Builders of small industrial robots need a precision speed reducer for the base, shoulder and elbow joints. It must turn a small servo's speed into slow, stiff torque, and also carry the next link on its own bearings. A specialist maker will sell it through drive dealers, whose workshops must be able to open it with ordinary pullers and screws.

The maker is a gear-cutting and grinding works. It has no gear shaper, and its grinders take only round and flat surfaces; any other ground form is sent out at extra cost.

The robot's fixed casting has a 124 mm register bore and sixteen M4 threads on a 137.5 mm circle. The moving link has a 29 mm pilot, 7 mm long, and six M10 screws on 55 mm and twelve M6 on 90 mm, reaching up to 12 mm in. The servo gives 2.6 N m and has a 14 mm shaft with a 5 mm key and an M5 centre thread. Its tip stands 25 mm behind the casting's mounting face. The casting and the motor's own seal close the motor side. The joint runs in any attitude on a factory floor, and is regreased without dismantling.

| Target | Value |
|---|---|
| Ratio | 81:1 |
| Output, rated | 167 N m at 15 rpm |
| Starting / momentary torque | 412 / 833 N m |
| Thrust / tilting moment | 3,920 N / 882 N m |
| Backlash | 1 arcmin at most |
| Life at rated load | 6,000 h |
| Mass | 4.7 kg |
| Diameter / length, with whatever sits on the motor shaft | 160 / 110 mm at most |
| Motor shaft position, axially | ±0.8 mm |
| Volume | 3,000 a year |
| Works cost | €480 |

---

**What the joint asks**

At rating the motor must supply 167 / 81 = 2.06 N m before losses, so 2.6 N m allows an efficiency of 79%. The momentary 833 N m is five times the rated torque and sizes the structure. The backlash limit chooses the gearing.

**Getting 81:1 within one arcminute**

1. *Cycloid output stage.* Two planetary stages of 9:1 would be cheaper to cut. But if each tooth is thinned by 0.03 mm, the last mesh has 0.06 mm of play. Even at 52 mm radius that is 0.06 / 52 rad, or 4 arcmin. A cycloid disc touches many pins at once and can run with almost no gap.

2. *A spur stage ahead of it.* One cycloid stage of about 80:1 on a 104 mm pin circle would leave 104π / 80 = 4.1 mm per pin, so the pins would shrink to about 2 mm. Instead, 12 and 24 teeth drive the cranks, and discs of 39 lobes roll in 40 pins of 4 mm. The ratio is 1 + 40 × 24 / 12 = 81, with the case fixed. Spur and spline play reach the output divided by 40.

3. *Two discs, opposed.* Their throws of 0.9 mm point opposite ways, so their orbiting masses balance in force. Each disc takes half the torque.

4. *Two cranks, 27 mm off centre.* A third would add a shaft, a gear and four bearings, and leave room for only one 16 mm post between neighbours. With two there are three posts on each side. At 833 N m a needle set takes 417 / (2 × 0.027) = 7.7 kN from the torque couple and 417 / 0.036 / 2 = 5.8 kN from the pins' sideways push. With their radial push that is about 14 kN, against a static rating of 21.6 kN.

**Carrying the link**

5. *Main bearings back to back.* Two angular contact ball bearings, 94 × 116 × 10, straddle the discs. Their ball rows are 29 mm apart. At 40° on a 105 mm ball circle, the load lines meet the axis 29 + 2 × 52.5 × tan 40° = 117 mm apart, so 882 N m gives 7.5 kN at each. Face to face, the spread would be 59 mm and the load 15 kN. The outer rings' ribs also shut in the pins. No standard series fits between pin circle and body, so these bearings are made to order.

6. *A carrier in two halves.* The output half has six 16 mm posts at 36 mm radius, which pass through the discs. The rear half sends about 417 N m through them: 417 / (6 × 0.036) = 1.9 kN each. Over 19 mm, held at both ends, that bends a post to about 50 MPa. Four M8 bolts of class 12.9 at 37 N m clamp with about 23 kN each, and hold 4 × 23,000 × 0.15 × 0.036 = 497 N m by friction. Two dowels back them up; one stands 1 mm further in, so the halves fit only as they were ground. Both are 42CrMo4.

7. *A case sized by its screws.* On the 137.5 mm circle, a 7 mm M4 head leaves 0.25 mm to a 130 mm body. The flange ends at 145 mm. Sixteen class 12.9 screws at about 7 kN hold 16 × 7,000 × 0.15 × 0.069 = 1,160 N m.

**Where the last arcminute goes**

8. *Spur mesh:* 0.06 mm at 18 mm radius, divided by 40, is 0.29 arcmin.

9. *Splines:* an involute spline beside the crank's bearing seat needs a shaper. A straight one, 6 × 11 × 14, can be milled in the same set-up as the eccentrics. Its 0.02 mm of play at 7 mm radius gives 0.25 arcmin.

10. *Cycloid mesh:* about 0.4 arcmin, an estimate. Pins come in grades 0.001 mm apart, to match each case to its discs. The lobes are the one form sent out for grinding.

**A pinion that a stranger fits**

11. The robot builder fixes the input gear to the motor. Its teeth are 7 mm wide on 5 mm planets, so it may sit 1 mm in or out. A 2 mm deep relief in the rear half makes room for it; at the inward end 0.3 mm is left to the crank bearings' retaining rings.

**Grease in, grease out**

12. A lip seal on the 113 mm output disc and a cap in the centre hole close the output side; an O-ring seals the register. New grease enters at the motor side and pushes the old through the front bearing to an M5 drain under the body.

**Making it at 3,000 a year**

- Case: ductile iron, sand-cast and turned. One broach cuts all forty pin grooves in a stroke, so the band must be open at both ends. Bearing seats are ground true to the grooves.
- Output half: forged with two ridges, from which the posts are milled.
- Rear half: investment-cast with its gear pocket and window, which saves milling.
- Both halves: ground together when pinned, with reliefs where the wheel stops.
- Discs, cranks and gears: 16MnCr5, case-hardened where they roll or mesh.
- Pins: 100Cr6, headed from wire and ground centreless; 120,000 a year justify the header.
- Crank washers and shims: stamped. The larger preload shim is laser-cut, since 3,000 a year do not need a die.
- Bought: all bearings, seals, cap, retaining rings, bolts, dowels, set screw and drain plug.

**Putting it together**

1. Press dowels and front crank cups into the output half.
2. Fit front main bearing and lip seal to the case, and lower it over the output half.
3. Build cranks, needle sets, discs, washers and cones as one group; lower it over the posts.
4. Slide in the pins.
5. Fit shim and rear main bearing to the rear half; lower and bolt it.
6. Press in the rear crank cups to the set drag; fit shims and retaining rings.
7. Fit planets and their rings, then drain plug, cap and O-ring; grease.
8. At the robot, turn the motor gently as its pinion enters the planets.

For service, M6 screws behind the dowels lift the rear half. Notches in its collar and slots under the front cups let puller claws get behind the rear main bearing's inner ring and those cups. Without notches of its own, the front main bearing's inner ring would give a claw no hold. Two, 12 mm wide at 45 mm radius, are milled from the post side through the bearing seat and 3 mm into the shoulder. Inside the ring's 94 mm bore they leave 47 − (45 − 6) = 8 mm for a claw to enter, and then 45 + 6 − 47 = 4 mm for its tip behind the ring. That is at mid-notch: a square claw 6 mm wide loses 6 − √(6² − 3²) = 0.8 mm to the round at each end, and 0.5 mm of hold to the ring's chamfer. It has about 7 mm to enter and 4 − 0.8 − 0.5 = 2.7 mm of hold. Slots from outside would break the cone that spreads the seal's lip, and nick it.

**Check against the brief**

- Ratio: met, 81:1.
- Rated torque from the motor: to be tested; it needs 79% efficiency.
- Starting and momentary torque: to be tested. At 833 N m the worked margins are 1.2 at the carrier bolts by friction alone, with no tilt or thrust (the dowels must take the rest), 1.4 at the flange screws and 1.5 at the crank bearings. Starting takes 412 / 81 = 5.1 N m at the motor before losses, so the buyer must say whether the servo's peak torque reaches that.
- Thrust and tilt: to be tested, at the bearings and at the bolted carrier joint. Before that, the 7.5 kN, with the thrust and preload added, must be set against the ordered bearings' static rating, and the dowels' share worked out with torque and tilt together.
- Backlash: to be tested; the sum is just under 1 arcmin, and rests on the outside grinder.
- Life: to be tested; the eight crank bearings are estimated at 6,500 h together. That is only 8% over the 6,000 h, and the main bearings' life under the link's load has still to be worked out and included.
- Mass: missed, at an estimated 5.2 kg. The solid 113 mm output disc, deep enough for blind M10 threads, is the main reason. Before release, 500 / 7.85 = 64 cm³ of steel must come out, with the loss of stiffness worked out, or the buyer must agree to the excess. The model still has this steel.
- Size: met, 145 mm across (limit 160) and 97 mm long with the motor fully out (limit 110).
- Casting, link and motor interfaces: met. The spigot is 124 mm, with sixteen 4.5 mm holes on 137.5 mm. The 29 mm pilot bore is 8 mm deep for a 7 mm pilot, and the M10 and M6 threads are full for 12 mm. The 14 mm shaft bore has a 5 mm keyway and a hole for an M5 bolt, and its floor lies 80 − 55 = 25 mm behind the mounting face.
- Shaft position: met, ±1 mm for the ±0.8 mm asked.
- Opening with pullers and screws: to be tested, first at the front main bearing's inner ring, where 6 mm claws work from inside with 2.7 mm of hold.
- Sealing in any attitude and regreasing in place: to be tested; the grease inlet has to be in the robot's casting.
- Cost: not costed; quotes and shop times must be added up against the €480 before release. Two cranks, the milled spline, broached grooves and cast rear half serve it; made-to-order bearings and outside lobe grinding work against it.

Other weak spots: the M10 drill points end 1.5 mm short of the crank bores, the pinion's relief takes a short arc out of the back wall of each rear crank bearing's ring groove, the carrier halves can be replaced only as a pair, and torsional stiffness has yet to be measured.

design.py (build123d, millimetres) builds the pieces and their assembly, and ends with product, the parts list, where each made piece names the folder of its shop programs. Its other words: bodies: what moves as one, the first standing still; joins: how the copies of a body hold; joints: a tree, each at 0 in the pose drawn; flexible: thin and springy; loops: pins that close a linkage; couples: gears, screws, belts and cables; order: each copy with the way it comes from, and how far; show: about six seconds of the product at work; stands: false if it is held, hung or bolted down; mounted: what a wall, door or bench holds; hosted: borne by the machine named in part_of; part_of: the larger machine; carries: the load of its use; yearly: how many are made in a year; spec: the ratings, loads, sizes and flows of such a product; tools: tool points with their payload.

FILE: design.py
"""RV reducer, 81:1: a spur stage, two cranks, and two cycloid discs in a ring of forty pins.

Rated 167 N m at 15 rpm, 412 N m starting, 833 N m for a moment; 3920 N of thrust and 882 N m of tilt on its own bearings.
Once preloaded, backlash is just under 1 arcmin: 0.4 in the cycloid mesh, 0.3 in the spur stage and 0.25 in the splines; no bearing has play.
It runs in grease: lip seal and cap close the output side; the robot's casting and the motor's shaft seal close the other.
New grease goes in at the motor side, and drives air and old grease through the front bearing and out of the drain.
Every piece has its axis along z. Stations (_Z) run from the output face toward the motor.
A turned section is a list of corners: (diameter, z) or (diameter, z, chamfer).
"""
from math import acos, cos, degrees, hypot, pi, radians, sin, tan

from build123d import *


# Outside
FLANGE_D, BODY_D, OUTPUT_D = 145, 130, 113
CASE_FRONT_Z, FLANGE_FRONT_Z, FLANGE_BACK_Z = 11.5, 42, 55
FLANGE_HOLES, FLANGE_HOLE_D, FLANGE_PCD = 16, 4.5, 137.5  # ISO 273 clearance for M4; an ISO 4762 head clears the body
FACE_D, FACE_RISE, RIM_FALL = 105, 0.2, 0.6  # raised joint face inside a bevelled rim
INNER_HOLES, INNER_M, INNER_PCD, INNER_MOUTH = 6, 10, 55, 10.4
OUTER_HOLES, OUTER_M, OUTER_PCD, OUTER_MOUTH = 12, 6, 90, 6.6
PILOT_D = 29  # H8, for the spigot of the robot's link
INNER_DEPTH, OUTER_DEPTH, PILOT_DEPTH = 12, 12, 8  # full threads and pilot bore
SPIGOT_D, CASE_BACK_Z = 124, 61  # h8 register in the robot's casting
O_RING_D, O_RING_CORD = 120, 2  # seals the spigot
O_GROOVE_D, O_GROOVE_W, O_GROOVE_Z = 121, 2.7, 56.5  # ISO 3601-2 static groove
LENGTH = 67  # to the ends of the cranks

# Shop sizes
EDGE, LEAD = 0.3, 0.5  # broken edge, lead-in
RELIEF_W, RELIEF_DEPTH = 1.5, 0.3  # wheel run-out at a ground shoulder
THREADS = {5: (0.8, 4.2), 6: (1, 5), 8: (1.25, 6.8), 10: (1.5, 8.5)}  # ISO 261: pitch, tap drill
DRILL_POINT, REAM_ROOM, TAP_ROOM = 140, 1, 3  # degrees; drilled past the end of a blind reamed hole, and of a blind thread
STRIP_T = 0.5  # washers and shims

# Cycloid stage
PINS, PIN_D, PIN_PCD, THROW = 40, 4, 104, 0.9
LOBES = PINS - 1
EASE_SHIFT = 0.001  # profile correction on the pin circle's radius; the running gap opens as the main bearings swell the case
BAND_Z, BAND_W = 28, 18  # the grooved band of the case
BAND_BACK_Z = BAND_Z + BAND_W
END_PLAY = 0.1  # of each disc
PIN_PLAY = 0.001  # of the middle grade of pin; five grades, 0.001 apart, match a case to its pair of discs
PIN_L, DISC_T = BAND_W - 2 * END_PLAY, BAND_W / 2 - END_PLAY
DISC_RIM_D, DISC_RECESS, DISC_CENTRE_D, DISC_WINDOW_D = 93, 0.25, 14, 18.5

# Main bearings, back to back, and seals
MAIN_BORE, MAIN_OD, MAIN_INNER_W, MAIN_OUTER_W = 94, 116, 10, 9.5
MAIN_BALLS, MAIN_BALL_D, MAIN_BALL_Z = 42, 6.35, 5.5
MAIN_GRIP = 0.02  # seats m5 and N6
SEAL_OD, SEAL_W, LIP_Z = 123, 5, 3.2  # flush in the case's mouth
SEAL_ROOM, SEAL_LEAD, SEAL_LEAD_ANGLE = 0.4, 1, 20  # DIN 3760 housing: depth over the seal's width, lead-in
LIP_GRIP = 0.3  # as the lip sits; free, it is about 2 under its track
TRACK_LEAD, TRACK_LEAD_ANGLE = 2.5, 30  # the track enters the seal from its dry side on this cone; a spare seal goes on over a sleeve
DRAIN_M, DRAIN_Z, DRAIN_SEAT_D, DRAIN_SEAT_R = 5, 21, 9, BODY_D / 2 - 0.5  # drain and vent, under the body
DRAIN_WAY_D, DRAIN_WAY_R = 6, 57  # leads to it from the room between seal and front bearing
PLUG_L, PLUG_HEAD_D, PLUG_HEAD_H, PLUG_KEY = 4, 8, 2.5, 2.5
CAP_D, CAP_W = 28, 7  # closes the centre hole behind the pilot
RUBBER_GRIP = 0.3  # DIN 3760 oversize of a rubber-covered shell

# Carrier
CRANKS, CRANK_R = 2, 27
DISC_GAP = 0.5  # from the band to each carrier half and to its main bearing's inner ring
SHOULDER_Z, CARRIER_BACK_Z = BAND_Z - MAIN_INNER_W, BAND_Z - DISC_GAP
PLATE_Z, PLATE_SHOULDER_Z = BAND_BACK_Z + DISC_GAP, BAND_BACK_Z + MAIN_INNER_W + STRIP_T
PLATE_D, PLATE_BACK_Z = 102, 61  # the rear plate's collar
CLAW_NOTCH_D, CLAW_NOTCH_R = 16, 55.5  # a puller's claws reach the rear inner ring through the collar
CLAW_SLOT_W, CLAW_SLOT_L, CLAW_SLOT_DEPTH = 10, 31, 1.5  # and get behind each front cup
FRONT_NOTCH_D, FRONT_NOTCH_R, FRONT_NOTCH_DEPTH = 12, 45, 3  # and, from inside its bore, behind the front inner ring
FRONT_NOTCH_ANGLES = (30, 210)  # between posts and crank bores, and midway between M6 threads
POST_D, POST_R, POST_SPREAD, POST_FILLET = 16, 36, 36, 1  # three posts each side of the cranks
DOWEL_ANGLES = (90, 270)
BOLT_ANGLES = tuple(a + side * POST_SPREAD for a in DOWEL_ANGLES for side in (-1, 1))
BOLT_M, BOLT_L, BOLT_HEAD_D, BOLT_KEY = 8, 20, 13, 6  # ISO 4762, class 12.9
BOLT_CLEAR_D, COUNTERBORE_D, BOLT_SEAT_Z, BOLT_THREAD = 9, 14, PLATE_BACK_Z - BOLT_M, 16
DOWEL_D, DOWEL_L, DOWEL_OVER, DOWEL_DEPTH = 8, 18, 0.01, 10  # ISO 8734, m6; its depth in the post
DOWEL_HOLE_D, DOWEL_DRILL = 7.99, 7.8  # N7, tight on every dowel
DOWEL_OFFSET = 1  # one dowel stands further in, so that the halves fit only as they were ground together
JACK_M = 6  # screws behind the dowels lift the plate off them
CENTRE_D = 15
HOLLOW_D, HOLLOW_FILLET, BOSS_D = 51, 5.5, 38  # the grease room between posts and crank bosses
POCKET_D, POCKET_Z, POCKET_FILLET = 40, 59.5, 2  # round each planet
PINION_ROOM_D, PINION_ROOM_DEPTH = 23.5, 2  # in the bosses, ahead of the pinion

# Cranks and their bearings: the eight together last 6000 h at the rated torque, and bear 1.5 times the momentary one
ECCENTRIC_D, ECCENTRIC_NECK_D, ECCENTRIC_NECK_W = 25, 22.5, 1
CENTRE_HOLE_D, CENTRE_HOLE_DEPTH = 3, 2.6  # 60 degrees, for grinding between centres
NEEDLE_D, NEEDLE_L, NEEDLES = 4, 7.5, 19  # C 18.6 kN, C0 21.6 kN; sorted by size to run without play
NEEDLE_OD = ECCENTRIC_D + 2 * NEEDLE_D
TAPER_BORE, TAPER_OD, TAPER_W, CONE_W, CUP_W = 15, 32, 9.5, 9, 8  # C 15.5 kN, C0 15.4 kN
CONE_GRIP, CUP_GRIP, CUP_RELIEF_W = 0.01, 0.02, 1  # seats k5 and P6
ROLLERS, ROLLER_L, ROLLER_APEX, CUP_ANGLE, CONE_ANGLE = 15, 6.7, 61.5, 12, 8.3
FRONT_CUP_Z, REAR_CUP_Z = BAND_Z - STRIP_T - TAPER_W, BAND_BACK_Z + STRIP_T + TAPER_W
CRANK_Z, JOURNAL_END_Z = FRONT_CUP_Z + TAPER_W - CONE_W, REAR_CUP_Z - TAPER_W + CONE_W
WASHER_D, WASHER_BORE, CRANK_SHIM_BORE, SHIM_PLAY = 30, 15.1, 27, 0.1
BORE_RING_T, BORE_GROOVE_D, BORE_GROOVE_W = 1.2, 33.7, 1.3  # DIN 472, 32 x 1.2
BORE_RING_Z = REAR_CUP_Z + STRIP_T
GEAR_RING_T, GEAR_GROOVE_D, GEAR_GROOVE_W = 1, 13.4, 1.1  # DIN 471, 14 x 1

# Spur stage
MODULE, PRESSURE_ANGLE, PINION_TEETH, PLANET_TEETH, SHIFT, BACKLASH = 1.5, 20, 12, 24, 0.35, 0.03
GEAR_Z, PLANET_W = 60, 5
MOTOR_PLAY = 1  # the motor may set the pinion this far in or out
PINION_Z, PINION_W = GEAR_Z - MOTOR_PLAY, PLANET_W + 2 * MOTOR_PLAY
SPLINES, SPLINE_BORE, SPLINE_D, SPLINE_W = 6, 11, 14, 3
SPLINE_PLAY, SPLINE_ROOT_R, SPLINE_HUB_ROOT_D = 0.02, 1.5, 14.3  # a sliding fit on the flanks, clear at roots and tips
NECK_D, HUB_D, HUB_Z, HUB_CHAMFER, INPUT_END_Z = 15, 24, 78.5, 1.5, 96  # the input gear's shank
MOTOR_SHAFT_D, MOTOR_SHAFT_DEPTH = 14, 16  # H7, for a servo's DIN 748 shaft end
KEY_W, KEY_DEPTH, KEY_RELIEF_W = 5, 2.3, 2  # DIN 6885
SET_SCREW_M, SET_SCREW_L, SET_SCREW_Z = 5, 5, 89  # ISO 4026
DRAW_HOLE_D = 5.5  # for an M5 draw bolt into the motor shaft's DIN 332 thread
RATIO = 1 + PINS * PLANET_TEETH // PINION_TEETH


def polar(r, angle):
    return r * cos(radians(angle)), r * sin(radians(angle))


def circle_of(count, pcd, start=0.0):
    return [polar(pcd / 2, start + 360 * k / count) for k in range(count)]


FLANGE_SPOTS = circle_of(FLANGE_HOLES, FLANGE_PCD, 180 / FLANGE_HOLES)
INNER_SPOTS = circle_of(INNER_HOLES, INNER_PCD, 180 / INNER_HOLES)
OUTER_SPOTS = circle_of(OUTER_HOLES, OUTER_PCD, 180 / OUTER_HOLES)
PIN_SPOTS = circle_of(PINS, PIN_PCD)
CRANK_SPOTS = circle_of(CRANKS, 2 * CRANK_R)
BOLT_SPOTS = [polar(POST_R, a) for a in BOLT_ANGLES]
DOWEL_SPOTS = [polar(r, a) for r, a in zip((POST_R, POST_R - DOWEL_OFFSET), DOWEL_ANGLES)]
POST_SPOTS = [polar(POST_R, a) for a in BOLT_ANGLES + DOWEL_ANGLES]
NOTCH_SPOTS = [polar(CLAW_NOTCH_R, a) for a in DOWEL_ANGLES]
FRONT_NOTCH_PLACES = [polar(FRONT_NOTCH_R, a) for a in FRONT_NOTCH_ANGLES]


# Sketches and features that several pieces share

def chamfered(corners):
    """The (diameter, z) points of a section, with each chamfer cut."""
    points = []
    for k, (d, z, *size) in enumerate(corners):
        if not size:
            points.append((d, z))
            continue
        for other_d, other_z, *_ in (corners[k - 1], corners[(k + 1) % len(corners)]):
            share = size[0] / hypot((other_d - d) / 2, other_z - z)
            points.append((d + (other_d - d) * share, z + (other_z - z) * share))
    return points


def half_section(corners):
    """The sketch that a turned piece is revolved from."""
    with BuildSketch(Plane.XZ, mode=Mode.PRIVATE) as section:
        with BuildLine():
            Polyline(*[(d / 2, z) for d, z in chamfered(corners)], close=True)
        make_face()
    return section.sketch


def rims(part, d, z):
    """The round edges of that diameter at that station."""
    return [e for e in part.edges().filter_by(GeomType.CIRCLE) if abs(2 * e.radius - d) < 1e-3 and abs(e.arc_center.Z - z) < 1e-3]


def point_depth(d):
    return d / 2 / tan(radians(DRILL_POINT / 2))


def blind_hole(d, depth, drill, drilled, mouth):
    """A countersunk hole from z = 0 upward, tapped or reamed to d, that ends in its drill's point."""
    with BuildPart(mode=Mode.PRIVATE) as hole:
        revolve(half_section([(0, 0), (mouth, 0), (d, (mouth - d) / 2), (d, depth), (drill, depth), (drill, drilled),
                              (0, drilled + point_depth(drill))]), Axis.Z)
    return hole.part


def tapped_hole(m, depth, mouth):
    return blind_hole(m, depth, THREADS[m][1], depth + TAP_ROOM, mouth)


def dowel_hole(depth):
    return blind_hole(DOWEL_HOLE_D, depth, DOWEL_DRILL, depth + REAM_ROOM, DOWEL_D + 2 * LEAD)


def tip_diameter(module, teeth, shift):
    return module * (teeth + 2 + 2 * shift)


def toothed(module, teeth, shift, angle, thinning):
    """Involute teeth of full depth, one of them on +x; they stand a little over their blank."""
    blank_d = tip_diameter(module, teeth, shift)
    root, tip = (blank_d - 4.5 * module) / 2, (blank_d + 0.1) / 2
    pressure, pitch = radians(angle), 360 / teeth
    base = module * teeth / 2 * cos(pressure)
    at_base = (pi / 2 + 2 * shift * tan(pressure) - thinning / module) / teeth + tan(pressure) - pressure
    first, last = (tan(acos(min(1, base / r))) for r in (root, tip))
    rolls = [first + (last - first) * k / 6 for k in range(7)]
    flank = [(base * hypot(1, t), degrees(at_base - t + acos(1 / hypot(1, t)))) for t in rolls]  # radius, half angle of the tooth
    (start, foot), (_, land) = flank[0], flank[-1]
    with BuildSketch(mode=Mode.PRIVATE) as outline:
        with BuildLine():
            for a in (k * pitch for k in range(teeth)):
                for way in (-1, 1):
                    Spline(*[polar(r, a + way * half) for r, half in flank])
                ThreePointArc(polar(tip, a - land), polar(tip, a), polar(tip, a + land))
                gap = polar(start, a + foot), polar(root, a + pitch / 2), polar(start, a + pitch - foot)
                if root < base:
                    Spline(*gap, tangents=[-Vector(gap[0]), Vector(gap[2])])
                else:
                    ThreePointArc(*gap)
        make_face()
    return outline.sketch


def shaft_spline():
    """Straight splines with round roots, one of them on +x; they stand a little over their shank."""
    with BuildSketch(mode=Mode.PRIVATE) as outline:
        for k in range(SPLINES // 2):
            Rectangle(TAPER_BORE, SPLINE_W - SPLINE_PLAY, rotation=360 * k / SPLINES)
        fillet([v for v in outline.vertices() if hypot(v.X, v.Y) < SPLINE_BORE / 2], SPLINE_ROOT_R)
    return outline.sketch


def hub_spline():
    with BuildSketch(mode=Mode.PRIVATE) as outline:
        Circle(SPLINE_BORE / 2)
        for k in range(SPLINES // 2):
            Rectangle(TAPER_BORE, SPLINE_W, rotation=360 * k / SPLINES)
        Circle(SPLINE_HUB_ROOT_D / 2, mode=Mode.INTERSECT)
    return outline.sketch


def cycloid(lobes_on, offset=0.0):
    """A point of the disc's profile, so many lobes on from the root on +x: a shortened epicycloid, set in by the pin's radius."""
    t, circle = 2 * pi * lobes_on / LOBES, PIN_PCD / 2 + EASE_SHIFT
    nx, ny = circle * cos(t) - THROW * PINS * cos(PINS * t), circle * sin(t) - THROW * PINS * sin(PINS * t)
    inset = (PIN_D / 2 - offset) / hypot(nx, ny)
    return circle * cos(t) - THROW * cos(PINS * t) - inset * nx, circle * sin(t) - THROW * sin(PINS * t) - inset * ny


def hollow_outline():
    """The waisted grease room in the middle of each carrier half."""
    with BuildSketch(mode=Mode.PRIVATE) as room:
        Circle(HOLLOW_D / 2)
        with Locations(*CRANK_SPOTS):
            Circle(BOSS_D / 2, mode=Mode.SUBTRACT)
        fillet([v for v in room.vertices() if abs(v.Y) > 1], HOLLOW_FILLET)
    return room.sketch


def pocket_outline():
    """Room for both planets and the pinion."""
    with BuildSketch(mode=Mode.PRIVATE) as room:
        Circle(HOLLOW_D / 2)
        with Locations(*CRANK_SPOTS):
            Circle(POCKET_D / 2)
        fillet([v for v in room.vertices() if abs(v.Y) > 1], POCKET_FILLET)
    return room.sketch


# Made pieces

SEAL_BACK_Z, SEAL_MOUTH_D = CASE_FRONT_Z + SEAL_W + SEAL_ROOM, SEAL_OD + 2 * SEAL_LEAD * tan(radians(SEAL_LEAD_ANGLE))
CASE_SEAT_D, CASE_RELIEF_D = MAIN_OD - MAIN_GRIP, MAIN_OD + 2 * RELIEF_DEPTH
CASE_SECTION = [
    # body and flange
    (SEAL_MOUTH_D, CASE_FRONT_Z), (BODY_D, CASE_FRONT_Z, EDGE), (BODY_D, FLANGE_FRONT_Z),
    (FLANGE_D, FLANGE_FRONT_Z, EDGE), (FLANGE_D, FLANGE_BACK_Z, EDGE),
    # spigot with its O-ring groove
    (SPIGOT_D, FLANGE_BACK_Z), (SPIGOT_D, O_GROOVE_Z), (O_GROOVE_D, O_GROOVE_Z), (O_GROOVE_D, O_GROOVE_Z + O_GROOVE_W),
    (SPIGOT_D, O_GROOVE_Z + O_GROOVE_W), (SPIGOT_D, CASE_BACK_Z, LEAD),
    # rear seat, band, front seat and the seal's bore
    (CASE_SEAT_D, CASE_BACK_Z, LEAD), (CASE_SEAT_D, BAND_BACK_Z + RELIEF_W), (CASE_RELIEF_D, BAND_BACK_Z + RELIEF_W),
    (CASE_RELIEF_D, BAND_BACK_Z), (PIN_PCD, BAND_BACK_Z, LEAD), (PIN_PCD, BAND_Z), (CASE_RELIEF_D, BAND_Z),
    (CASE_RELIEF_D, BAND_Z - RELIEF_W), (CASE_SEAT_D, BAND_Z - RELIEF_W), (CASE_SEAT_D, SEAL_BACK_Z, LEAD), (SEAL_OD, SEAL_BACK_Z),
    (SEAL_OD, CASE_FRONT_Z + SEAL_LEAD)]


def make_case():
    with BuildPart() as case:
        revolve(half_section(CASE_SECTION), Axis.Z)
        with BuildSketch(Plane.XY.offset(BAND_Z)):  # pin grooves, all sized by one ground broach
            with Locations(*PIN_SPOTS):
                Circle(PIN_D / 2)
        extrude(amount=BAND_W, mode=Mode.SUBTRACT)
        with BuildSketch(Plane.XY.offset(FLANGE_FRONT_Z)):
            with Locations(*FLANGE_SPOTS):
                Circle(FLANGE_HOLE_D / 2)
        extrude(amount=FLANGE_BACK_Z - FLANGE_FRONT_Z, mode=Mode.SUBTRACT)
        with BuildSketch(Plane.XY.offset(SEAL_BACK_Z)):  # drain: its way past the front bearing, thread and spot face
            with Locations((0, -DRAIN_WAY_R)):
                Circle(DRAIN_WAY_D / 2)
        extrude(amount=DRAIN_Z - SEAL_BACK_Z, mode=Mode.SUBTRACT)
        for d, r in ((DRAIN_M, DRAIN_WAY_R), (DRAIN_SEAT_D, DRAIN_SEAT_R)):
            with BuildSketch(Plane.XZ.offset(r)):
                with Locations((0, DRAIN_Z)):
                    Circle(d / 2)
            extrude(amount=BODY_D / 2 + 1 - r, mode=Mode.SUBTRACT)
    return case.part


SEAT_D, SEAT_RELIEF_D = MAIN_BORE + MAIN_GRIP, MAIN_BORE - 2 * RELIEF_DEPTH
CUP_SEAT_D, CUP_RELIEF_D = TAPER_OD - CUP_GRIP, TAPER_OD + 2 * RELIEF_DEPTH
CAP_BACK_Z = PILOT_DEPTH + CAP_W
TRACK_END_Z, TRACK_LEAD_D = SHOULDER_Z - TRACK_LEAD, OUTPUT_D - 2 * TRACK_LEAD * tan(radians(TRACK_LEAD_ANGLE))
CARRIER_SECTION = [
    # joint face, bevelled rim and the seal's track
    (PILOT_D, 0, EDGE), (FACE_D, 0), (FACE_D + 2 * FACE_RISE, FACE_RISE), (OUTPUT_D, RIM_FALL, EDGE), (OUTPUT_D, TRACK_END_Z),
    # the lip's lead-in, bearing seat, centre hole and the cap's seat
    (TRACK_LEAD_D, SHOULDER_Z), (SEAT_RELIEF_D, SHOULDER_Z), (SEAT_RELIEF_D, SHOULDER_Z + RELIEF_W), (SEAT_D, SHOULDER_Z + RELIEF_W),
    (SEAT_D, CARRIER_BACK_Z, LEAD), (CENTRE_D, CARRIER_BACK_Z), (CENTRE_D, CAP_BACK_Z), (CAP_D, CAP_BACK_Z), (CAP_D, PILOT_DEPTH + 1),
    (PILOT_D, PILOT_DEPTH)]


def make_output_carrier():  # a matched pair with its rear plate: both main seats and all four crank seats are ground on the pinned halves
    with BuildPart() as carrier:
        revolve(half_section(CARRIER_SECTION), Axis.Z)
        with BuildSketch(Plane.XY.offset(CARRIER_BACK_Z)):  # posts
            with Locations(*POST_SPOTS):
                Circle(POST_D / 2)
        extrude(amount=PLATE_Z - CARRIER_BACK_Z)
        fillet(rims(carrier, POST_D, CARRIER_BACK_Z), POST_FILLET)
        with BuildSketch(Plane.XY.offset(FRONT_CUP_Z)):  # grease room and blind crank bores
            add(hollow_outline())
            with Locations(*CRANK_SPOTS):
                Circle(CUP_SEAT_D / 2)
        extrude(amount=CARRIER_BACK_Z - FRONT_CUP_Z, mode=Mode.SUBTRACT)
        chamfer(rims(carrier, CUP_SEAT_D, CARRIER_BACK_Z), LEAD)
        with BuildSketch(Plane.XY.offset(FRONT_CUP_Z)):  # wheel relief
            with Locations(*CRANK_SPOTS):
                Circle(CUP_RELIEF_D / 2)
        extrude(amount=CUP_RELIEF_W, mode=Mode.SUBTRACT)
        with BuildSketch(Plane.XY.offset(FRONT_CUP_Z)):
            with Locations(*CRANK_SPOTS):
                SlotOverall(CLAW_SLOT_L, CLAW_SLOT_W)
        extrude(amount=-CLAW_SLOT_DEPTH, mode=Mode.SUBTRACT)
        with BuildSketch(Plane.XY.offset(SHOULDER_Z - FRONT_NOTCH_DEPTH)):  # through the bearing seat into its shoulder
            with Locations(*FRONT_NOTCH_PLACES):
                Circle(FRONT_NOTCH_D / 2)
        extrude(amount=CARRIER_BACK_Z - SHOULDER_Z + FRONT_NOTCH_DEPTH, mode=Mode.SUBTRACT)
        with Locations(*INNER_SPOTS):
            add(tapped_hole(INNER_M, INNER_DEPTH, INNER_MOUTH), mode=Mode.SUBTRACT)
        with Locations(*OUTER_SPOTS):
            add(tapped_hole(OUTER_M, OUTER_DEPTH, OUTER_MOUTH), mode=Mode.SUBTRACT)
        with Locations(*[Location((x, y, PLATE_Z), (180, 0, 0)) for x, y in BOLT_SPOTS]):
            add(tapped_hole(BOLT_M, BOLT_THREAD, BOLT_M + 2 * EDGE), mode=Mode.SUBTRACT)
        with Locations(*[Location((x, y, PLATE_Z), (180, 0, 0)) for x, y in DOWEL_SPOTS]):
            add(dowel_hole(DOWEL_DEPTH), mode=Mode.SUBTRACT)
    return carrier.part


PLATE_SECTION = [
    (0, PLATE_Z), (SEAT_D, PLATE_Z, LEAD), (SEAT_D, PLATE_SHOULDER_Z - RELIEF_W), (SEAT_RELIEF_D, PLATE_SHOULDER_Z - RELIEF_W),
    (SEAT_RELIEF_D, PLATE_SHOULDER_Z), (PLATE_D, PLATE_SHOULDER_Z, EDGE), (PLATE_D, PLATE_BACK_Z, LEAD), (0, PLATE_BACK_Z)]
BORE_GROOVE_Z = BORE_RING_Z + BORE_RING_T - BORE_GROOVE_W
PLATE_DOWEL_DEPTH = DOWEL_L - DOWEL_DEPTH + LEAD  # the plate seats on the posts, not on the dowels


def make_rear_plate():
    with BuildPart() as plate:
        revolve(half_section(PLATE_SECTION), Axis.Z)
        with BuildSketch(Plane.XY.offset(POCKET_Z)):
            add(pocket_outline())
        extrude(amount=PLATE_BACK_Z - POCKET_Z, mode=Mode.SUBTRACT)
        with BuildSketch(Plane.XY.offset(PLATE_Z)):
            add(hollow_outline())
            with Locations(*CRANK_SPOTS):
                Circle(CUP_SEAT_D / 2)
            with Locations(*DOWEL_SPOTS):
                Circle(JACK_M / 2)
            with Locations(*NOTCH_SPOTS):
                Circle(CLAW_NOTCH_D / 2)
        extrude(amount=PLATE_BACK_Z - PLATE_Z, mode=Mode.SUBTRACT)
        chamfer(rims(plate, CUP_SEAT_D, POCKET_Z) + rims(plate, CUP_SEAT_D, PLATE_Z), EDGE)
        with Locations(*[(x, y, PLATE_Z) for x, y in DOWEL_SPOTS]):
            add(dowel_hole(PLATE_DOWEL_DEPTH), mode=Mode.SUBTRACT)
        with BuildSketch(Plane.XY.offset(BORE_GROOVE_Z)):
            with Locations(*CRANK_SPOTS):
                Circle(BORE_GROOVE_D / 2)
        extrude(amount=BORE_GROOVE_W, mode=Mode.SUBTRACT)
        with BuildSketch(Plane.XY.offset(POCKET_Z)):
            Circle(PINION_ROOM_D / 2)
        extrude(amount=-PINION_ROOM_DEPTH, mode=Mode.SUBTRACT)
        with Locations(*[(x, y, PLATE_BACK_Z) for x, y in BOLT_SPOTS]):
            CounterBoreHole(BOLT_CLEAR_D / 2, COUNTERBORE_D / 2, PLATE_BACK_Z - BOLT_SEAT_Z)
    return plate.part


def make_cycloid_disc():
    with BuildPart() as disc:
        with BuildSketch():
            with BuildLine():  # profile-ground within 0.002 after hardening, from the needle bores, by an outside grinding shop
                for lobe in range(LOBES):
                    Spline(*[cycloid(lobe + (1 - cos(pi * k / 24)) / 2) for k in range(25)])
            make_face()
            Circle(DISC_CENTRE_D / 2, mode=Mode.SUBTRACT)
            with Locations(*CRANK_SPOTS):
                Circle(NEEDLE_OD / 2, mode=Mode.SUBTRACT)
            with Locations(*POST_SPOTS):
                Circle(DISC_WINDOW_D / 2, mode=Mode.SUBTRACT)
        extrude(amount=DISC_T)
        for face, floor in ((0, DISC_RECESS), (DISC_T, DISC_T - DISC_RECESS)):  # only the rim runs against its neighbours
            revolve(half_section([(0, face), (DISC_RIM_D + 4 * DISC_RECESS, face), (DISC_RIM_D, floor), (0, floor)]), Axis.Z, mode=Mode.SUBTRACT)
        chamfer(rims(disc, NEEDLE_OD, DISC_RECESS) + rims(disc, NEEDLE_OD, DISC_T - DISC_RECESS), EDGE)
    return disc.part


def make_ring_pin():
    with BuildPart() as pin:
        with BuildSketch():
            Circle((PIN_D - PIN_PLAY) / 2)
        extrude(amount=PIN_L)
        chamfer(pin.edges().filter_by(GeomType.CIRCLE), EDGE)
    return pin.part


JOURNAL_D, JOURNAL_RELIEF_D, JOURNAL_RELIEF_W = TAPER_BORE + CONE_GRIP, TAPER_BORE - 2 * RELIEF_DEPTH, 1
ECCENTRIC_W = (BAND_W - ECCENTRIC_NECK_W) / 2
ECCENTRICS = ((THROW, BAND_Z), (-THROW, BAND_BACK_Z - ECCENTRIC_W))  # throw along x, station
SHANK_Z, GEAR_RING_Z = JOURNAL_END_Z + 1, GEAR_Z + PLANET_W
CRANK_SECTION = [
    # front journal
    (0, CRANK_Z + CENTRE_HOLE_DEPTH), (CENTRE_HOLE_D, CRANK_Z), (JOURNAL_D, CRANK_Z, LEAD), (JOURNAL_D, BAND_Z - JOURNAL_RELIEF_W),
    (JOURNAL_RELIEF_D, BAND_Z - JOURNAL_RELIEF_W), (JOURNAL_RELIEF_D, BAND_Z),
    # core of the eccentrics, rear journal
    (ECCENTRIC_NECK_D, BAND_Z), (ECCENTRIC_NECK_D, BAND_BACK_Z), (JOURNAL_RELIEF_D, BAND_BACK_Z),
    (JOURNAL_RELIEF_D, BAND_BACK_Z + JOURNAL_RELIEF_W), (JOURNAL_D, BAND_BACK_Z + JOURNAL_RELIEF_W), (JOURNAL_D, JOURNAL_END_Z),
    # the cone's lead-in, and the spline's shank with its ring groove
    (SPLINE_D, SHANK_Z), (SPLINE_D, GEAR_RING_Z), (GEAR_GROOVE_D, GEAR_RING_Z), (GEAR_GROOVE_D, GEAR_RING_Z + GEAR_GROOVE_W),
    (SPLINE_D, GEAR_RING_Z + GEAR_GROOVE_W), (SPLINE_D, LENGTH, EDGE), (CENTRE_HOLE_D, LENGTH), (0, LENGTH - CENTRE_HOLE_DEPTH)]


def make_crankshaft():
    with BuildPart() as crank:
        revolve(half_section(CRANK_SECTION), Axis.Z)
        for throw, z in ECCENTRICS:
            with BuildSketch(Plane.XY.offset(z)):
                with Locations((throw, 0)):
                    Circle(ECCENTRIC_D / 2)
            extrude(amount=ECCENTRIC_W)
        chamfer(rims(crank, ECCENTRIC_D, BAND_Z) + rims(crank, ECCENTRIC_D, BAND_BACK_Z), EDGE)
        with BuildSketch(Plane.XY.offset(GEAR_Z)):  # a spline is in line with each throw; the planet stops on the floors of the gaps
            Circle(TAPER_BORE / 2 - EDGE)
            add(shaft_spline(), mode=Mode.SUBTRACT)
        extrude(amount=LENGTH - GEAR_Z, mode=Mode.SUBTRACT)
    return crank.part


PLANET_D, SPLINE_MOUTH = tip_diameter(MODULE, PLANET_TEETH, -SHIFT), SPLINE_BORE + 2 * EDGE


def make_planet_gear():
    with BuildPart() as planet:
        revolve(half_section([(SPLINE_MOUTH, 0), (PLANET_D, 0, LEAD), (PLANET_D, PLANET_W, LEAD), (SPLINE_MOUTH, PLANET_W),
                              (SPLINE_MOUTH - PLANET_W, PLANET_W / 2)]), Axis.Z)
        with BuildSketch():  # each spline is in line with a tooth, so the planet is timed whichever way it goes on
            Circle(PLANET_D / 2 + 1)
            add(toothed(MODULE, PLANET_TEETH, -SHIFT, PRESSURE_ANGLE, BACKLASH), mode=Mode.SUBTRACT)
            add(hub_spline())
        extrude(amount=PLANET_W, mode=Mode.SUBTRACT)
    return planet.part


PINION_D = tip_diameter(MODULE, PINION_TEETH, SHIFT)
BORE_FLOOR_Z, KEY_RELIEF_D = INPUT_END_Z - MOTOR_SHAFT_DEPTH, MOTOR_SHAFT_D + 2 * KEY_DEPTH + 1
INPUT_SECTION = [
    # pinion, neck and hub
    (DRAW_HOLE_D, PINION_Z), (PINION_D, PINION_Z, LEAD), (PINION_D, PINION_Z + PINION_W), (NECK_D, PINION_Z + PINION_W), (NECK_D, HUB_Z),
    (HUB_D, HUB_Z, HUB_CHAMFER), (HUB_D, INPUT_END_Z, LEAD),
    # the motor shaft's bore, with chip room for the broach
    (MOTOR_SHAFT_D, INPUT_END_Z, LEAD), (MOTOR_SHAFT_D, BORE_FLOOR_Z + KEY_RELIEF_W), (KEY_RELIEF_D, BORE_FLOOR_Z + KEY_RELIEF_W),
    (KEY_RELIEF_D, BORE_FLOOR_Z), (DRAW_HOLE_D, BORE_FLOOR_Z)]


def make_input_gear():
    with BuildPart() as gear:
        revolve(half_section(INPUT_SECTION), Axis.Z)
        with BuildSketch(Plane.XY.offset(PINION_Z)):
            Circle(PINION_D / 2 + 1)
            add(toothed(MODULE, PINION_TEETH, SHIFT, PRESSURE_ANGLE, BACKLASH), mode=Mode.SUBTRACT)
        extrude(amount=PINION_W, mode=Mode.SUBTRACT)
        with BuildSketch(Plane.XY.offset(BORE_FLOOR_Z)):
            Rectangle(MOTOR_SHAFT_D / 2 + KEY_DEPTH, KEY_W, align=(Align.MIN, Align.CENTER))
        extrude(amount=MOTOR_SHAFT_DEPTH, mode=Mode.SUBTRACT)
        with BuildSketch(Plane.XZ):
            with Locations((0, SET_SCREW_Z)):
                Circle(SET_SCREW_M / 2)
        extrude(amount=-HUB_D, mode=Mode.SUBTRACT)
    return gear.part


CRANK_SHIM_D, MAIN_SHIM_BORE = TAPER_OD - 2 * SHIM_PLAY, MAIN_BORE + 2 * SHIM_PLAY


def flat_ring(outer, bore):
    with BuildPart() as ring:
        with BuildSketch():
            Circle(outer / 2)
            Circle(bore / 2, mode=Mode.SUBTRACT)
        extrude(amount=STRIP_T)
    return ring.part


def make_crank_washer():  # guides a needle cage
    return flat_ring(WASHER_D, WASHER_BORE)


def make_crank_shim():  # ground to a crank's preload
    return flat_ring(CRANK_SHIM_D, CRANK_SHIM_BORE)


def make_preload_shim():  # ground for 3000 N of preload, from the measured heights and fits of case, carrier and bearings
    return flat_ring(PLATE_D, MAIN_SHIM_BORE)


# Bought pieces

BALL_PCD = (MAIN_BORE + MAIN_OD) / 2


def make_main_outer_ring():  # its tall rib, at z = 0, keeps the pins and discs in place
    rib_d, rib_w, shoulder_d, open_d = BALL_PCD - 6, 1.5, BALL_PCD + 2, BALL_PCD + 6
    with BuildPart() as ring:
        revolve(half_section([(rib_d, 0), (MAIN_OD, 0, LEAD), (MAIN_OD, MAIN_OUTER_W, EDGE), (open_d, MAIN_OUTER_W), (open_d, MAIN_BALL_Z),
                              (shoulder_d, MAIN_BALL_Z), (shoulder_d, rib_w), (rib_d, rib_w)]), Axis.Z)
        with Locations((0, 0, MAIN_BALL_Z)):
            Torus(BALL_PCD / 2, MAIN_BALL_D / 2 + 0.02, mode=Mode.SUBTRACT)
    return ring.part


def make_main_inner_ring():  # with its balls and cage; its nose stands back from the discs and lets the grease by
    nose_d, open_d, shoulder_d, cage_z = BALL_PCD - 9, BALL_PCD - 6, BALL_PCD - 2, (MAIN_BALL_Z - 3.6, MAIN_BALL_Z + 3.6)
    with BuildPart() as ring:
        revolve(half_section([(MAIN_BORE, DISC_GAP, EDGE), (nose_d, DISC_GAP), (open_d, MAIN_BALL_Z), (shoulder_d, MAIN_BALL_Z),
                              (shoulder_d, MAIN_INNER_W), (MAIN_BORE, MAIN_INNER_W, LEAD)]), Axis.Z)
        with Locations((0, 0, MAIN_BALL_Z)):
            Torus(BALL_PCD / 2, MAIN_BALL_D / 2 - 0.05, mode=Mode.SUBTRACT)
            with PolarLocations(BALL_PCD / 2, MAIN_BALLS, 180 / MAIN_BALLS):
                Sphere(MAIN_BALL_D / 2, rotation=(0, 90, 0))
        revolve(half_section([(BALL_PCD - 1, cage_z[0]), (BALL_PCD + 1, cage_z[0]), (BALL_PCD + 1, cage_z[1]), (BALL_PCD - 1, cage_z[1])]), Axis.Z)
    return ring.part


def track_d(angle, z):
    """A taper's diameter, z from the cup's back face."""
    return 2 * (ROLLER_APEX + z) * tan(radians(angle))


def make_crank_cup():
    with BuildPart() as cup:
        revolve(half_section([(track_d(CUP_ANGLE, 0), 0), (TAPER_OD, 0, EDGE), (TAPER_OD, CUP_W, EDGE), (track_d(CUP_ANGLE, CUP_W), CUP_W)]), Axis.Z)
    return cup.part


def make_crank_cone():  # with its rollers and cage; z = 0 is the cup's back face
    lean, half = (CUP_ANGLE + CONE_ANGLE) / 2, (CUP_ANGLE - CONE_ANGLE) / 2
    nose_z, cage_z, roller_z, rib_z = TAPER_W - CONE_W, 0.6, 1.2, 8.3
    from_apex, rib_d = (ROLLER_APEX + roller_z) / cos(radians(lean)), track_d(lean - 1, rib_z)
    with BuildPart() as cone:
        revolve(half_section([(TAPER_BORE, nose_z, EDGE), (track_d(CONE_ANGLE, roller_z), nose_z), (track_d(CONE_ANGLE, roller_z) + 0.1, roller_z),
                              (track_d(CONE_ANGLE, rib_z) + 0.1, rib_z), (rib_d, rib_z), (rib_d, TAPER_W), (TAPER_BORE, TAPER_W, EDGE)]), Axis.Z)
        with PolarLocations(track_d(lean, roller_z) / 2, ROLLERS, 180 / ROLLERS):
            with Locations(Location((0, 0, roller_z), (0, lean, 0))):
                Cone(from_apex * tan(radians(half)) - 0.01, (from_apex + ROLLER_L) * tan(radians(half)) - 0.01, ROLLER_L,
                     align=(Align.CENTER, Align.CENTER, Align.MIN))
        revolve(half_section([(track_d(lean + 0.4, cage_z), cage_z), (track_d(lean + 1, cage_z), cage_z),
                              (track_d(lean + 1, rib_z), rib_z), (track_d(lean + 0.4, rib_z), rib_z)]), Axis.Z)
    return cone.part


def make_needle_set():
    pitch_d = ECCENTRIC_D + NEEDLE_D
    with BuildPart() as needles:
        with BuildSketch():
            Circle(pitch_d / 2 + 1)
            Circle(pitch_d / 2 - 1, mode=Mode.SUBTRACT)
        extrude(amount=DISC_T)
        with Locations((0, 0, DISC_T / 2)):
            with PolarLocations(pitch_d / 2, NEEDLES, 180 / NEEDLES):
                Cylinder(NEEDLE_D / 2, NEEDLE_L)
    return needles.part


def circlip(outer, bore, wander, eye_r, thickness):
    """A retaining ring as it sits: widest at its back, with an eye each side of the gap."""
    eyes = [polar(eye_r, side * 20) for side in (-1, 1)]
    with BuildPart() as ring:
        with BuildSketch():
            with Locations((min(wander, 0), 0)):
                Circle(outer / 2)
            with Locations((max(wander, 0), 0)):
                Circle(bore / 2, mode=Mode.SUBTRACT)
            with Locations(*eyes):
                Circle(1.6)
                Circle(0.75, mode=Mode.SUBTRACT)
            Rectangle(outer, 2 * eyes[1][1] - 3, align=(Align.MIN, Align.CENTER), mode=Mode.SUBTRACT)
        extrude(amount=thickness)
    return ring.part


def make_bore_ring():
    return circlip(BORE_GROOVE_D, BORE_GROOVE_D - 4.8, 0.8, BORE_GROOVE_D / 2 - 2.6, BORE_RING_T)


def make_gear_ring():
    return circlip(GEAR_GROOVE_D + 3.2, GEAR_GROOVE_D, -0.5, GEAR_GROOVE_D / 2 + 1.7, GEAR_RING_T)


def make_lip_seal():
    back_t, outer_d, shell_d = 1.4, SEAL_OD + RUBBER_GRIP, SEAL_OD - 3
    dust_d, heel_d, lip_back_d = OUTPUT_D + 0.4, OUTPUT_D + 1.6, OUTPUT_D + 3.4
    with BuildPart() as seal:  # the lip points inward, to the grease
        revolve(half_section([(dust_d, 0), (outer_d, 0), (outer_d, SEAL_W, LEAD), (shell_d, SEAL_W), (shell_d, back_t), (lip_back_d, back_t),
                              (lip_back_d, SEAL_W - LEAD), (heel_d, SEAL_W - LEAD), (OUTPUT_D - LIP_GRIP, LIP_Z), (heel_d, back_t),
                              (dust_d, LEAD)]), Axis.Z)
    return seal.part


def make_centre_cap():  # open toward the grease
    outer_d, wall = CAP_D + RUBBER_GRIP, 1.5
    with BuildPart() as cap:
        revolve(half_section([(0, 0), (outer_d, 0, EDGE), (outer_d, CAP_W, LEAD), (CAP_D - 2 * wall, CAP_W), (CAP_D - 2 * wall, wall), (0, wall)]), Axis.Z)
    return cap.part


def make_o_ring():  # stretched onto its groove
    with BuildPart() as ring:
        Torus((O_GROOVE_D + O_RING_CORD) / 2, O_RING_CORD / 2)
    return ring.part


def make_carrier_bolt():
    with BuildPart() as bolt:
        revolve(half_section([(0, -BOLT_L), (BOLT_M, -BOLT_L, LEAD), (BOLT_M, 0), (BOLT_HEAD_D, 0), (BOLT_HEAD_D, BOLT_M, LEAD), (0, BOLT_M)]), Axis.Z)
        with BuildSketch(Plane.XY.offset(BOLT_M)):
            RegularPolygon(BOLT_KEY / 2, 6, major_radius=False)
        extrude(amount=-BOLT_M / 2, mode=Mode.SUBTRACT)
    return bolt.part


def make_dowel():
    with BuildPart() as dowel:
        with BuildSketch():
            Circle((DOWEL_D + DOWEL_OVER) / 2)
        extrude(amount=DOWEL_L)
        chamfer(dowel.edges().filter_by(GeomType.CIRCLE), LEAD)
    return dowel.part


def make_set_screw():
    with BuildPart() as screw:
        revolve(half_section([(0, -SET_SCREW_L), (SET_SCREW_M, -SET_SCREW_L, LEAD), (SET_SCREW_M, 0, EDGE), (0, 0)]), Axis.Z)
        with BuildSketch():
            RegularPolygon(SET_SCREW_M / 4, 6, major_radius=False)
        extrude(amount=-2, mode=Mode.SUBTRACT)
    return screw.part


def make_drain_plug():  # its head holds a sealing washer
    with BuildPart() as plug:
        revolve(half_section([(0, -PLUG_L), (DRAIN_M, -PLUG_L, EDGE), (DRAIN_M, 0), (PLUG_HEAD_D, 0), (PLUG_HEAD_D, PLUG_HEAD_H, EDGE),
                              (0, PLUG_HEAD_H)]), Axis.Z)
        with BuildSketch(Plane.XY.offset(PLUG_HEAD_H)):
            RegularPolygon(PLUG_KEY / 2, 6, major_radius=False)
        extrude(amount=-2, mode=Mode.SUBTRACT)
    return plug.part


# The reducer lies on its flange's rim, with the output face at x = 0
HEIGHT = FLANGE_D / 2
CENTRELINE = Plane((0, 0, HEIGHT), x_dir=(0, 1, 0), z_dir=(1, 0, 0)).location
REAR, FRONT = [1, 0, 0], [-1, 0, 0]
DISCS = (("front disc", THROW, BAND_Z + END_PLAY / 2), ("rear disc", -THROW, BAND_BACK_Z - END_PLAY / 2 - DISC_T))  # body, throw, station
PINION_TURN = 180 / PINION_TEETH


def at(z=0.0, spot=(0, 0), turn=0.0, flip=False):
    """A place at a station, turned about the axis, or end for end."""
    return CENTRELINE * Pos(*spot, z) * Rot(0, 0, turn) * Rot(180 * flip, 0, 0)


def point(z=0.0, spot=(0, 0)):
    return [z, spot[0], HEIGHT + spot[1]]


def copies(name, *numbers):
    return [f"{name}-{n}" for n in numbers]


def put(names, way, travel):
    return {"put": names, "from": way, "travel": travel}

if __name__ == "__main__":
    disc, pin, crank, planet, washer = make_cycloid_disc(), make_ring_pin(), make_crankshaft(), make_planet_gear(), make_crank_washer()
    outer, inner, cup, cone, needles = make_main_outer_ring(), make_main_inner_ring(), make_crank_cup(), make_crank_cone(), make_needle_set()
    shim, bore_ring, gear_ring, bolt, dowel = make_crank_shim(), make_bore_ring(), make_gear_ring(), make_carrier_bolt(), make_dowel()
    taper_places = [at(z, spot, flip=flip) for spot in CRANK_SPOTS for z, flip in ((FRONT_CUP_Z, False), (REAR_CUP_Z, True))]
    main_places = [at(BAND_Z, flip=True), at(BAND_BACK_Z)]
    set_screw_place = at(SET_SCREW_Z, turn=PINION_TURN) * Location((0, MOTOR_SHAFT_D / 2 + SET_SCREW_L, 0), (-90, 0, 0))
    assembly = Compound(children=[
        at() * make_case(),  # Case-1
        at() * make_output_carrier(),  # Output carrier-1
        at() * make_rear_plate(),  # Rear plate-1
        *[at(z, (throw, 0), 180 * (throw < 0)) * disc for _, throw, z in DISCS],  # Cycloid disc
        *[at(BAND_Z + END_PLAY, spot) * pin for spot in PIN_SPOTS],  # Ring pin
        *[at(0, spot) * crank for spot in CRANK_SPOTS],  # Crankshaft
        *[at(GEAR_Z, spot) * planet for spot in CRANK_SPOTS],  # Planet gear
        at(turn=PINION_TURN) * make_input_gear(),  # Input gear-1
        *[at(z, spot) * washer for spot in CRANK_SPOTS for z in (BAND_Z - STRIP_T, BAND_BACK_Z)],  # Crank washer
        *[at(REAR_CUP_Z, spot) * shim for spot in CRANK_SPOTS],  # Crank shim
        at(PLATE_SHOULDER_Z - STRIP_T) * make_preload_shim(),  # Preload shim-1
        *[place * outer for place in main_places],  # Main bearing outer ring
        *[place * inner for place in main_places],  # Main bearing inner ring
        *[place * cup for place in taper_places],  # Crank bearing cup
        *[place * cone for place in taper_places],  # Crank bearing cone
        *[at(z, (x + throw, y)) * needles for x, y in CRANK_SPOTS for _, throw, z in DISCS],  # Needle set
        *[at(BORE_RING_Z, spot, 90) * bore_ring for spot in CRANK_SPOTS],  # Bore ring
        *[at(GEAR_RING_Z, spot, 90) * gear_ring for spot in CRANK_SPOTS],  # Gear ring
        *[at(BOLT_SEAT_Z, spot) * bolt for spot in BOLT_SPOTS],  # Carrier bolt
        *[at(PLATE_Z - DOWEL_DEPTH, spot) * dowel for spot in DOWEL_SPOTS],  # Dowel
        set_screw_place * make_set_screw(),  # Set screw-1
        at(CASE_FRONT_Z) * make_lip_seal(),  # Lip seal-1
        at(PILOT_DEPTH) * make_centre_cap(),  # Centre cap-1
        at(O_GROOVE_Z + O_GROOVE_W / 2) * make_o_ring(),  # O-ring-1
        at(DRAIN_Z, (0, -DRAIN_SEAT_R)) * Rot(90, 0, 0) * make_drain_plug(),  # Drain plug-1
    ])

# No ISO series fits between the pin circle and the outside: bearings and lip seal are ordered to size from their makers.
MAIN_BEARING = f"angular contact ball bearing {MAIN_BORE} x {MAIN_OD} x {MAIN_INNER_W}, 40 deg"
TAPER_BEARING = f"tapered roller bearing {TAPER_BORE} x {TAPER_OD} x {TAPER_W}"
GEAR_STEEL = "case-hardening steel 16MnCr5"
CARRIER_STEEL = "alloy steel 42CrMo4"
BEARING_STEEL = {"material": "bearing steel 100Cr6", "finish": "steel"}

product = {
    "name": "RV reducer, 81:1",
    "yearly": 3000,
    "part_of": "industrial robot joint with its servo motor",
    "stands": False,
    "mounted": ["Case-1"],
    "pieces": {
        "Case": {"folder": "case", "material": "ductile iron", "finish": "blackened steel"},
        "Output carrier": {"folder": "output_carrier", "material": CARRIER_STEEL, "finish": "steel"},
        "Rear plate": {"folder": "rear_plate", "material": CARRIER_STEEL, "finish": "steel"},
        "Cycloid disc": {"folder": "cycloid_disc", "material": GEAR_STEEL, "finish": "steel"},
        "Ring pin": {"folder": "ring_pin", **BEARING_STEEL},
        "Crankshaft": {"folder": "crankshaft", "material": GEAR_STEEL, "finish": "steel"},
        "Planet gear": {"folder": "planet_gear", "material": GEAR_STEEL, "finish": "steel"},
        "Input gear": {"folder": "input_gear", "material": GEAR_STEEL, "finish": "steel"},
        "Crank washer": {"folder": "crank_washer", "material": "spring steel", "finish": "steel"},
        "Crank shim": {"folder": "crank_shim", "material": "spring steel", "finish": "steel"},
        "Preload shim": {"folder": "preload_shim", "material": "spring steel", "finish": "steel"},
        "Main bearing outer ring": {"bought": MAIN_BEARING, **BEARING_STEEL},
        "Main bearing inner ring": {"bought": MAIN_BEARING, **BEARING_STEEL},
        "Crank bearing cup": {"bought": f"cup of {TAPER_BEARING}", **BEARING_STEEL},
        "Crank bearing cone": {"bought": f"cone of {TAPER_BEARING}", **BEARING_STEEL},
        "Needle set": {"bought": f"needle roller bearing, rollers and cage K {ECCENTRIC_D} x {NEEDLE_OD} x {DISC_T:.0f}", **BEARING_STEEL},
        "Bore ring": {"bought": f"circlip DIN 472 {TAPER_OD} x {BORE_RING_T}", "material": "spring steel", "finish": "blackened steel", "flexible": True},
        "Gear ring": {"bought": f"circlip DIN 471 {SPLINE_D} x {GEAR_RING_T}", "material": "spring steel", "finish": "blackened steel", "flexible": True},
        "Carrier bolt": {"bought": f"ISO4762 M{BOLT_M}x{BOLT_L}", "finish": "blackened steel"},  # with a DIN 267-27 locking patch, 37 N m
        "Dowel": {"bought": f"hardened dowel pin ISO 8734 {DOWEL_D} x {DOWEL_L}", **BEARING_STEEL},
        "Set screw": {"bought": f"ISO4026 M{SET_SCREW_M}x{SET_SCREW_L}", "finish": "blackened steel"},  # with a DIN 267-27 locking patch
        "Drain plug": {"bought": f"screw plug M{DRAIN_M} with captive seal", "material": "free-cutting steel 11SMnPb30", "finish": "blackened steel",
                       "threads": [{"male": True, "d": DRAIN_M, "pitch": THREADS[DRAIN_M][0], "from": [0, 0, 0], "to": [0, 0, -PLUG_L]}]},
        "Lip seal": {"bought": f"radial shaft seal {OUTPUT_D} x {SEAL_OD} x {SEAL_W} NBR", "material": "rubber NBR", "finish": "black rubber",
                     "grams": 15},
        "Centre cap": {"bought": f"sealing end cap {CAP_D} x {CAP_W} NBR", "material": "rubber NBR", "finish": "black rubber", "grams": 6},
        "O-ring": {"bought": f"ORING {O_RING_D}x{O_RING_CORD}", "material": "rubber NBR", "finish": "black rubber"},
    },
    "bodies": {
        "case": ["Case-1"],
        "carrier": ["Output carrier-1", "Rear plate-1", "Preload shim-1", "Centre cap-1", *copies("Main bearing inner ring", 1, 2),
                    *copies("Crank bearing cup", 1, 2, 3, 4), *copies("Crank shim", 1, 2), *copies("Bore ring", 1, 2),
                    *copies("Carrier bolt", 1, 2, 3, 4), *copies("Dowel", 1, 2)],
        **{f"crank {n}": [f"Crankshaft-{n}", f"Planet gear-{n}", f"Gear ring-{n}",
                          *(f"{name}-{k}" for name in ("Crank bearing cone", "Crank washer", "Needle set") for k in (2 * n - 1, 2 * n))]
           for n in (1, 2)},
        "front disc": ["Cycloid disc-1"],
        "rear disc": ["Cycloid disc-2"],
        "input": ["Input gear-1", "Set screw-1"],
    },
    "joins": [
        *([f"Main bearing outer ring-{n}", "Case-1", "press"] for n in (1, 2)),
        ["Main bearing inner ring-1", "Output carrier-1", "press"],
        ["Main bearing inner ring-2", "Rear plate-1", "press"],
        *([f"Crank bearing cone-{n}", f"Crankshaft-{(n + 1) // 2}", "press"] for n in (1, 2, 3, 4)),
        *([f"Crank bearing cup-{n}", "Output carrier-1" if n % 2 else "Rear plate-1", "press"] for n in (1, 2, 3, 4)),
        *([f"Dowel-{n}", half, "press"] for n in (1, 2) for half in ("Output carrier-1", "Rear plate-1")),
        *([f"Bore ring-{n}", "Rear plate-1", "snap"] for n in (1, 2)),
        *([f"Gear ring-{n}", f"Crankshaft-{n}", "snap"] for n in (1, 2)),
        ["Lip seal-1", "Case-1", "press"],
        ["Centre cap-1", "Output carrier-1", "press"],
    ],
    # All turn without end. Motor, brake, encoder, cables and travel stops belong to the robot; the motor's bearings carry the input gear.
    "joints": [
        {"name": "output", "type": "hinge", "on": "case", "moves": "carrier", "at": point(BAND_Z), "axis": REAR},
        {"name": "input", "type": "hinge", "on": "case", "moves": "input", "at": point(SET_SCREW_Z), "axis": REAR, "hosted": True},
        *({"name": f"crank {n}", "type": "hinge", "on": "carrier", "moves": f"crank {n}", "at": point(BAND_Z, spot), "axis": REAR}
          for n, spot in enumerate(CRANK_SPOTS, 1)),
        *({"name": name, "type": "hinge", "on": "crank 1", "moves": name, "at": point(z + DISC_T / 2, (CRANK_R + throw, 0)), "axis": REAR}
          for name, throw, z in DISCS),
    ],
    "loops": [{"between": [name, "crank 2"], "at": point(z + DISC_T / 2, (throw - CRANK_R, 0)), "axis": REAR} for name, throw, z in DISCS],
    # A crank's turn is counted on the carrier: 81 turns of the input are 80 on the carrier, 40 of each crank backward, and one of the output.
    "couples": [
        *({"follows": f"crank {n}", "drive": "input", "ratio": -PINS / RATIO, "between": [f"Planet gear-{n}", "Input gear-1"]} for n in (1, 2)),
        {"follows": "output", "drive": "crank 1", "ratio": -1 / PINS, "between": ["Cycloid disc-1", "Ring pin-1"]},
    ],
    "order": [
        {"put": ["Output carrier-1"]},
        put(copies("Dowel", 1, 2), REAR, 15),
        put(copies("Crank bearing cup", 1, 3), REAR, 30),
        {"group": "sealed case", "steps": [
            {"put": ["Case-1"]},
            put(["Main bearing inner ring-1", "Main bearing outer ring-1"], FRONT, 20),
            put(["Lip seal-1"], FRONT, 10)]},
        # The seal goes over the track's cone back first, while a sleeve through the band presses on the inner ring
        put(["@sealed case"], REAR, 50),
        {"group": "cranks and discs", "steps": [
            {"put": copies("Crankshaft", 1, 2)},
            put(copies("Needle set", 1, 3), FRONT, 20),
            put(copies("Needle set", 2, 4), REAR, 30),
            put(["Cycloid disc-1"], FRONT, 20),
            put(["Cycloid disc-2"], REAR, 30),
            put(copies("Crank washer", 1, 3), FRONT, 10),
            put(copies("Crank washer", 2, 4), REAR, 20),
            put(copies("Crank bearing cone", 1, 3), FRONT, 10),
            put(copies("Crank bearing cone", 2, 4), REAR, 20)]},
        put(["@cranks and discs"], REAR, 45),
        put(copies("Ring pin", *range(1, PINS + 1)), REAR, 40),
        {"group": "rear half", "steps": [
            {"put": ["Rear plate-1"]},
            put(["Preload shim-1"], FRONT, 15),
            put(["Main bearing inner ring-2", "Main bearing outer ring-2"], FRONT, 15)]},
        put(["@rear half"], REAR, 25),
        put(copies("Carrier bolt", 1, 2, 3, 4), REAR, 35),
        # Each rear cup is pressed in until its crank has the set drag; its shim is then picked to fill the room under the ring
        put(copies("Crank bearing cup", 2, 4), REAR, 20),
        put(copies("Crank shim", 1, 2), REAR, 15),
        put(copies("Bore ring", 1, 2), REAR, 15),
        put(copies("Planet gear", 1, 2), REAR, 10),
        put(copies("Gear ring", 1, 2), REAR, 5),
        put(["Drain plug-1"], [0, 0, -1], 15),
        put(["Centre cap-1"], FRONT, 20),
        put(["O-ring-1"], REAR, 12),
        # The input gear is first fixed on the motor's shaft, and turned gently as it enters the planets
        {"group": "input gear", "steps": [
            {"put": ["Input gear-1"]},
            put(["Set screw-1"], [0, *polar(1, 90 + PINION_TURN)], 8)]},
        put(["@input gear"], REAR, 10),
    ],
    "show": [
        {"move": {"input": 9 * RATIO}, "seconds": 1.5, "steady": True},
        {"move": {"input": 180 * RATIO}, "seconds": 2.5},
        {"move": {"input": 0}, "seconds": 2.5},
    ],
    "carries": [{"on": ["Output carrier-1"], "newtons": 3920, "way": REAR}],
    "tools": [{"on": "Output carrier-1", "at": point(), "payload_kg": 400}],
    "spec": {
        "grams": 4700,
        "size": [INPUT_END_Z, FLANGE_D, FLANGE_D],
        "mates": [["Case-1", f"PCD {FLANGE_PCD}"], ["Output carrier-1", f"PCD {INNER_PCD}"], ["Output carrier-1", f"PCD {OUTER_PCD}"]],
        "work": [{"drive": "input", "by": "motor", "out": "output", "travel": 360 / RATIO, "newtons": 167000, "rated": 2600}],
        "loads": [{"joint": "output", "newton_metres": 833}],
        # From the gears, through the mesh and the ring gaps of the front bearing, to the drain
        "flows": [{"of": "grease", "bar": 0.3, "in": point(POCKET_Z - 1, (0, HOLLOW_D / 3)), "out": point(DRAIN_Z - 1, (0, -MAIN_OD / 2 - 1)), "bore": 2}],
    },
}
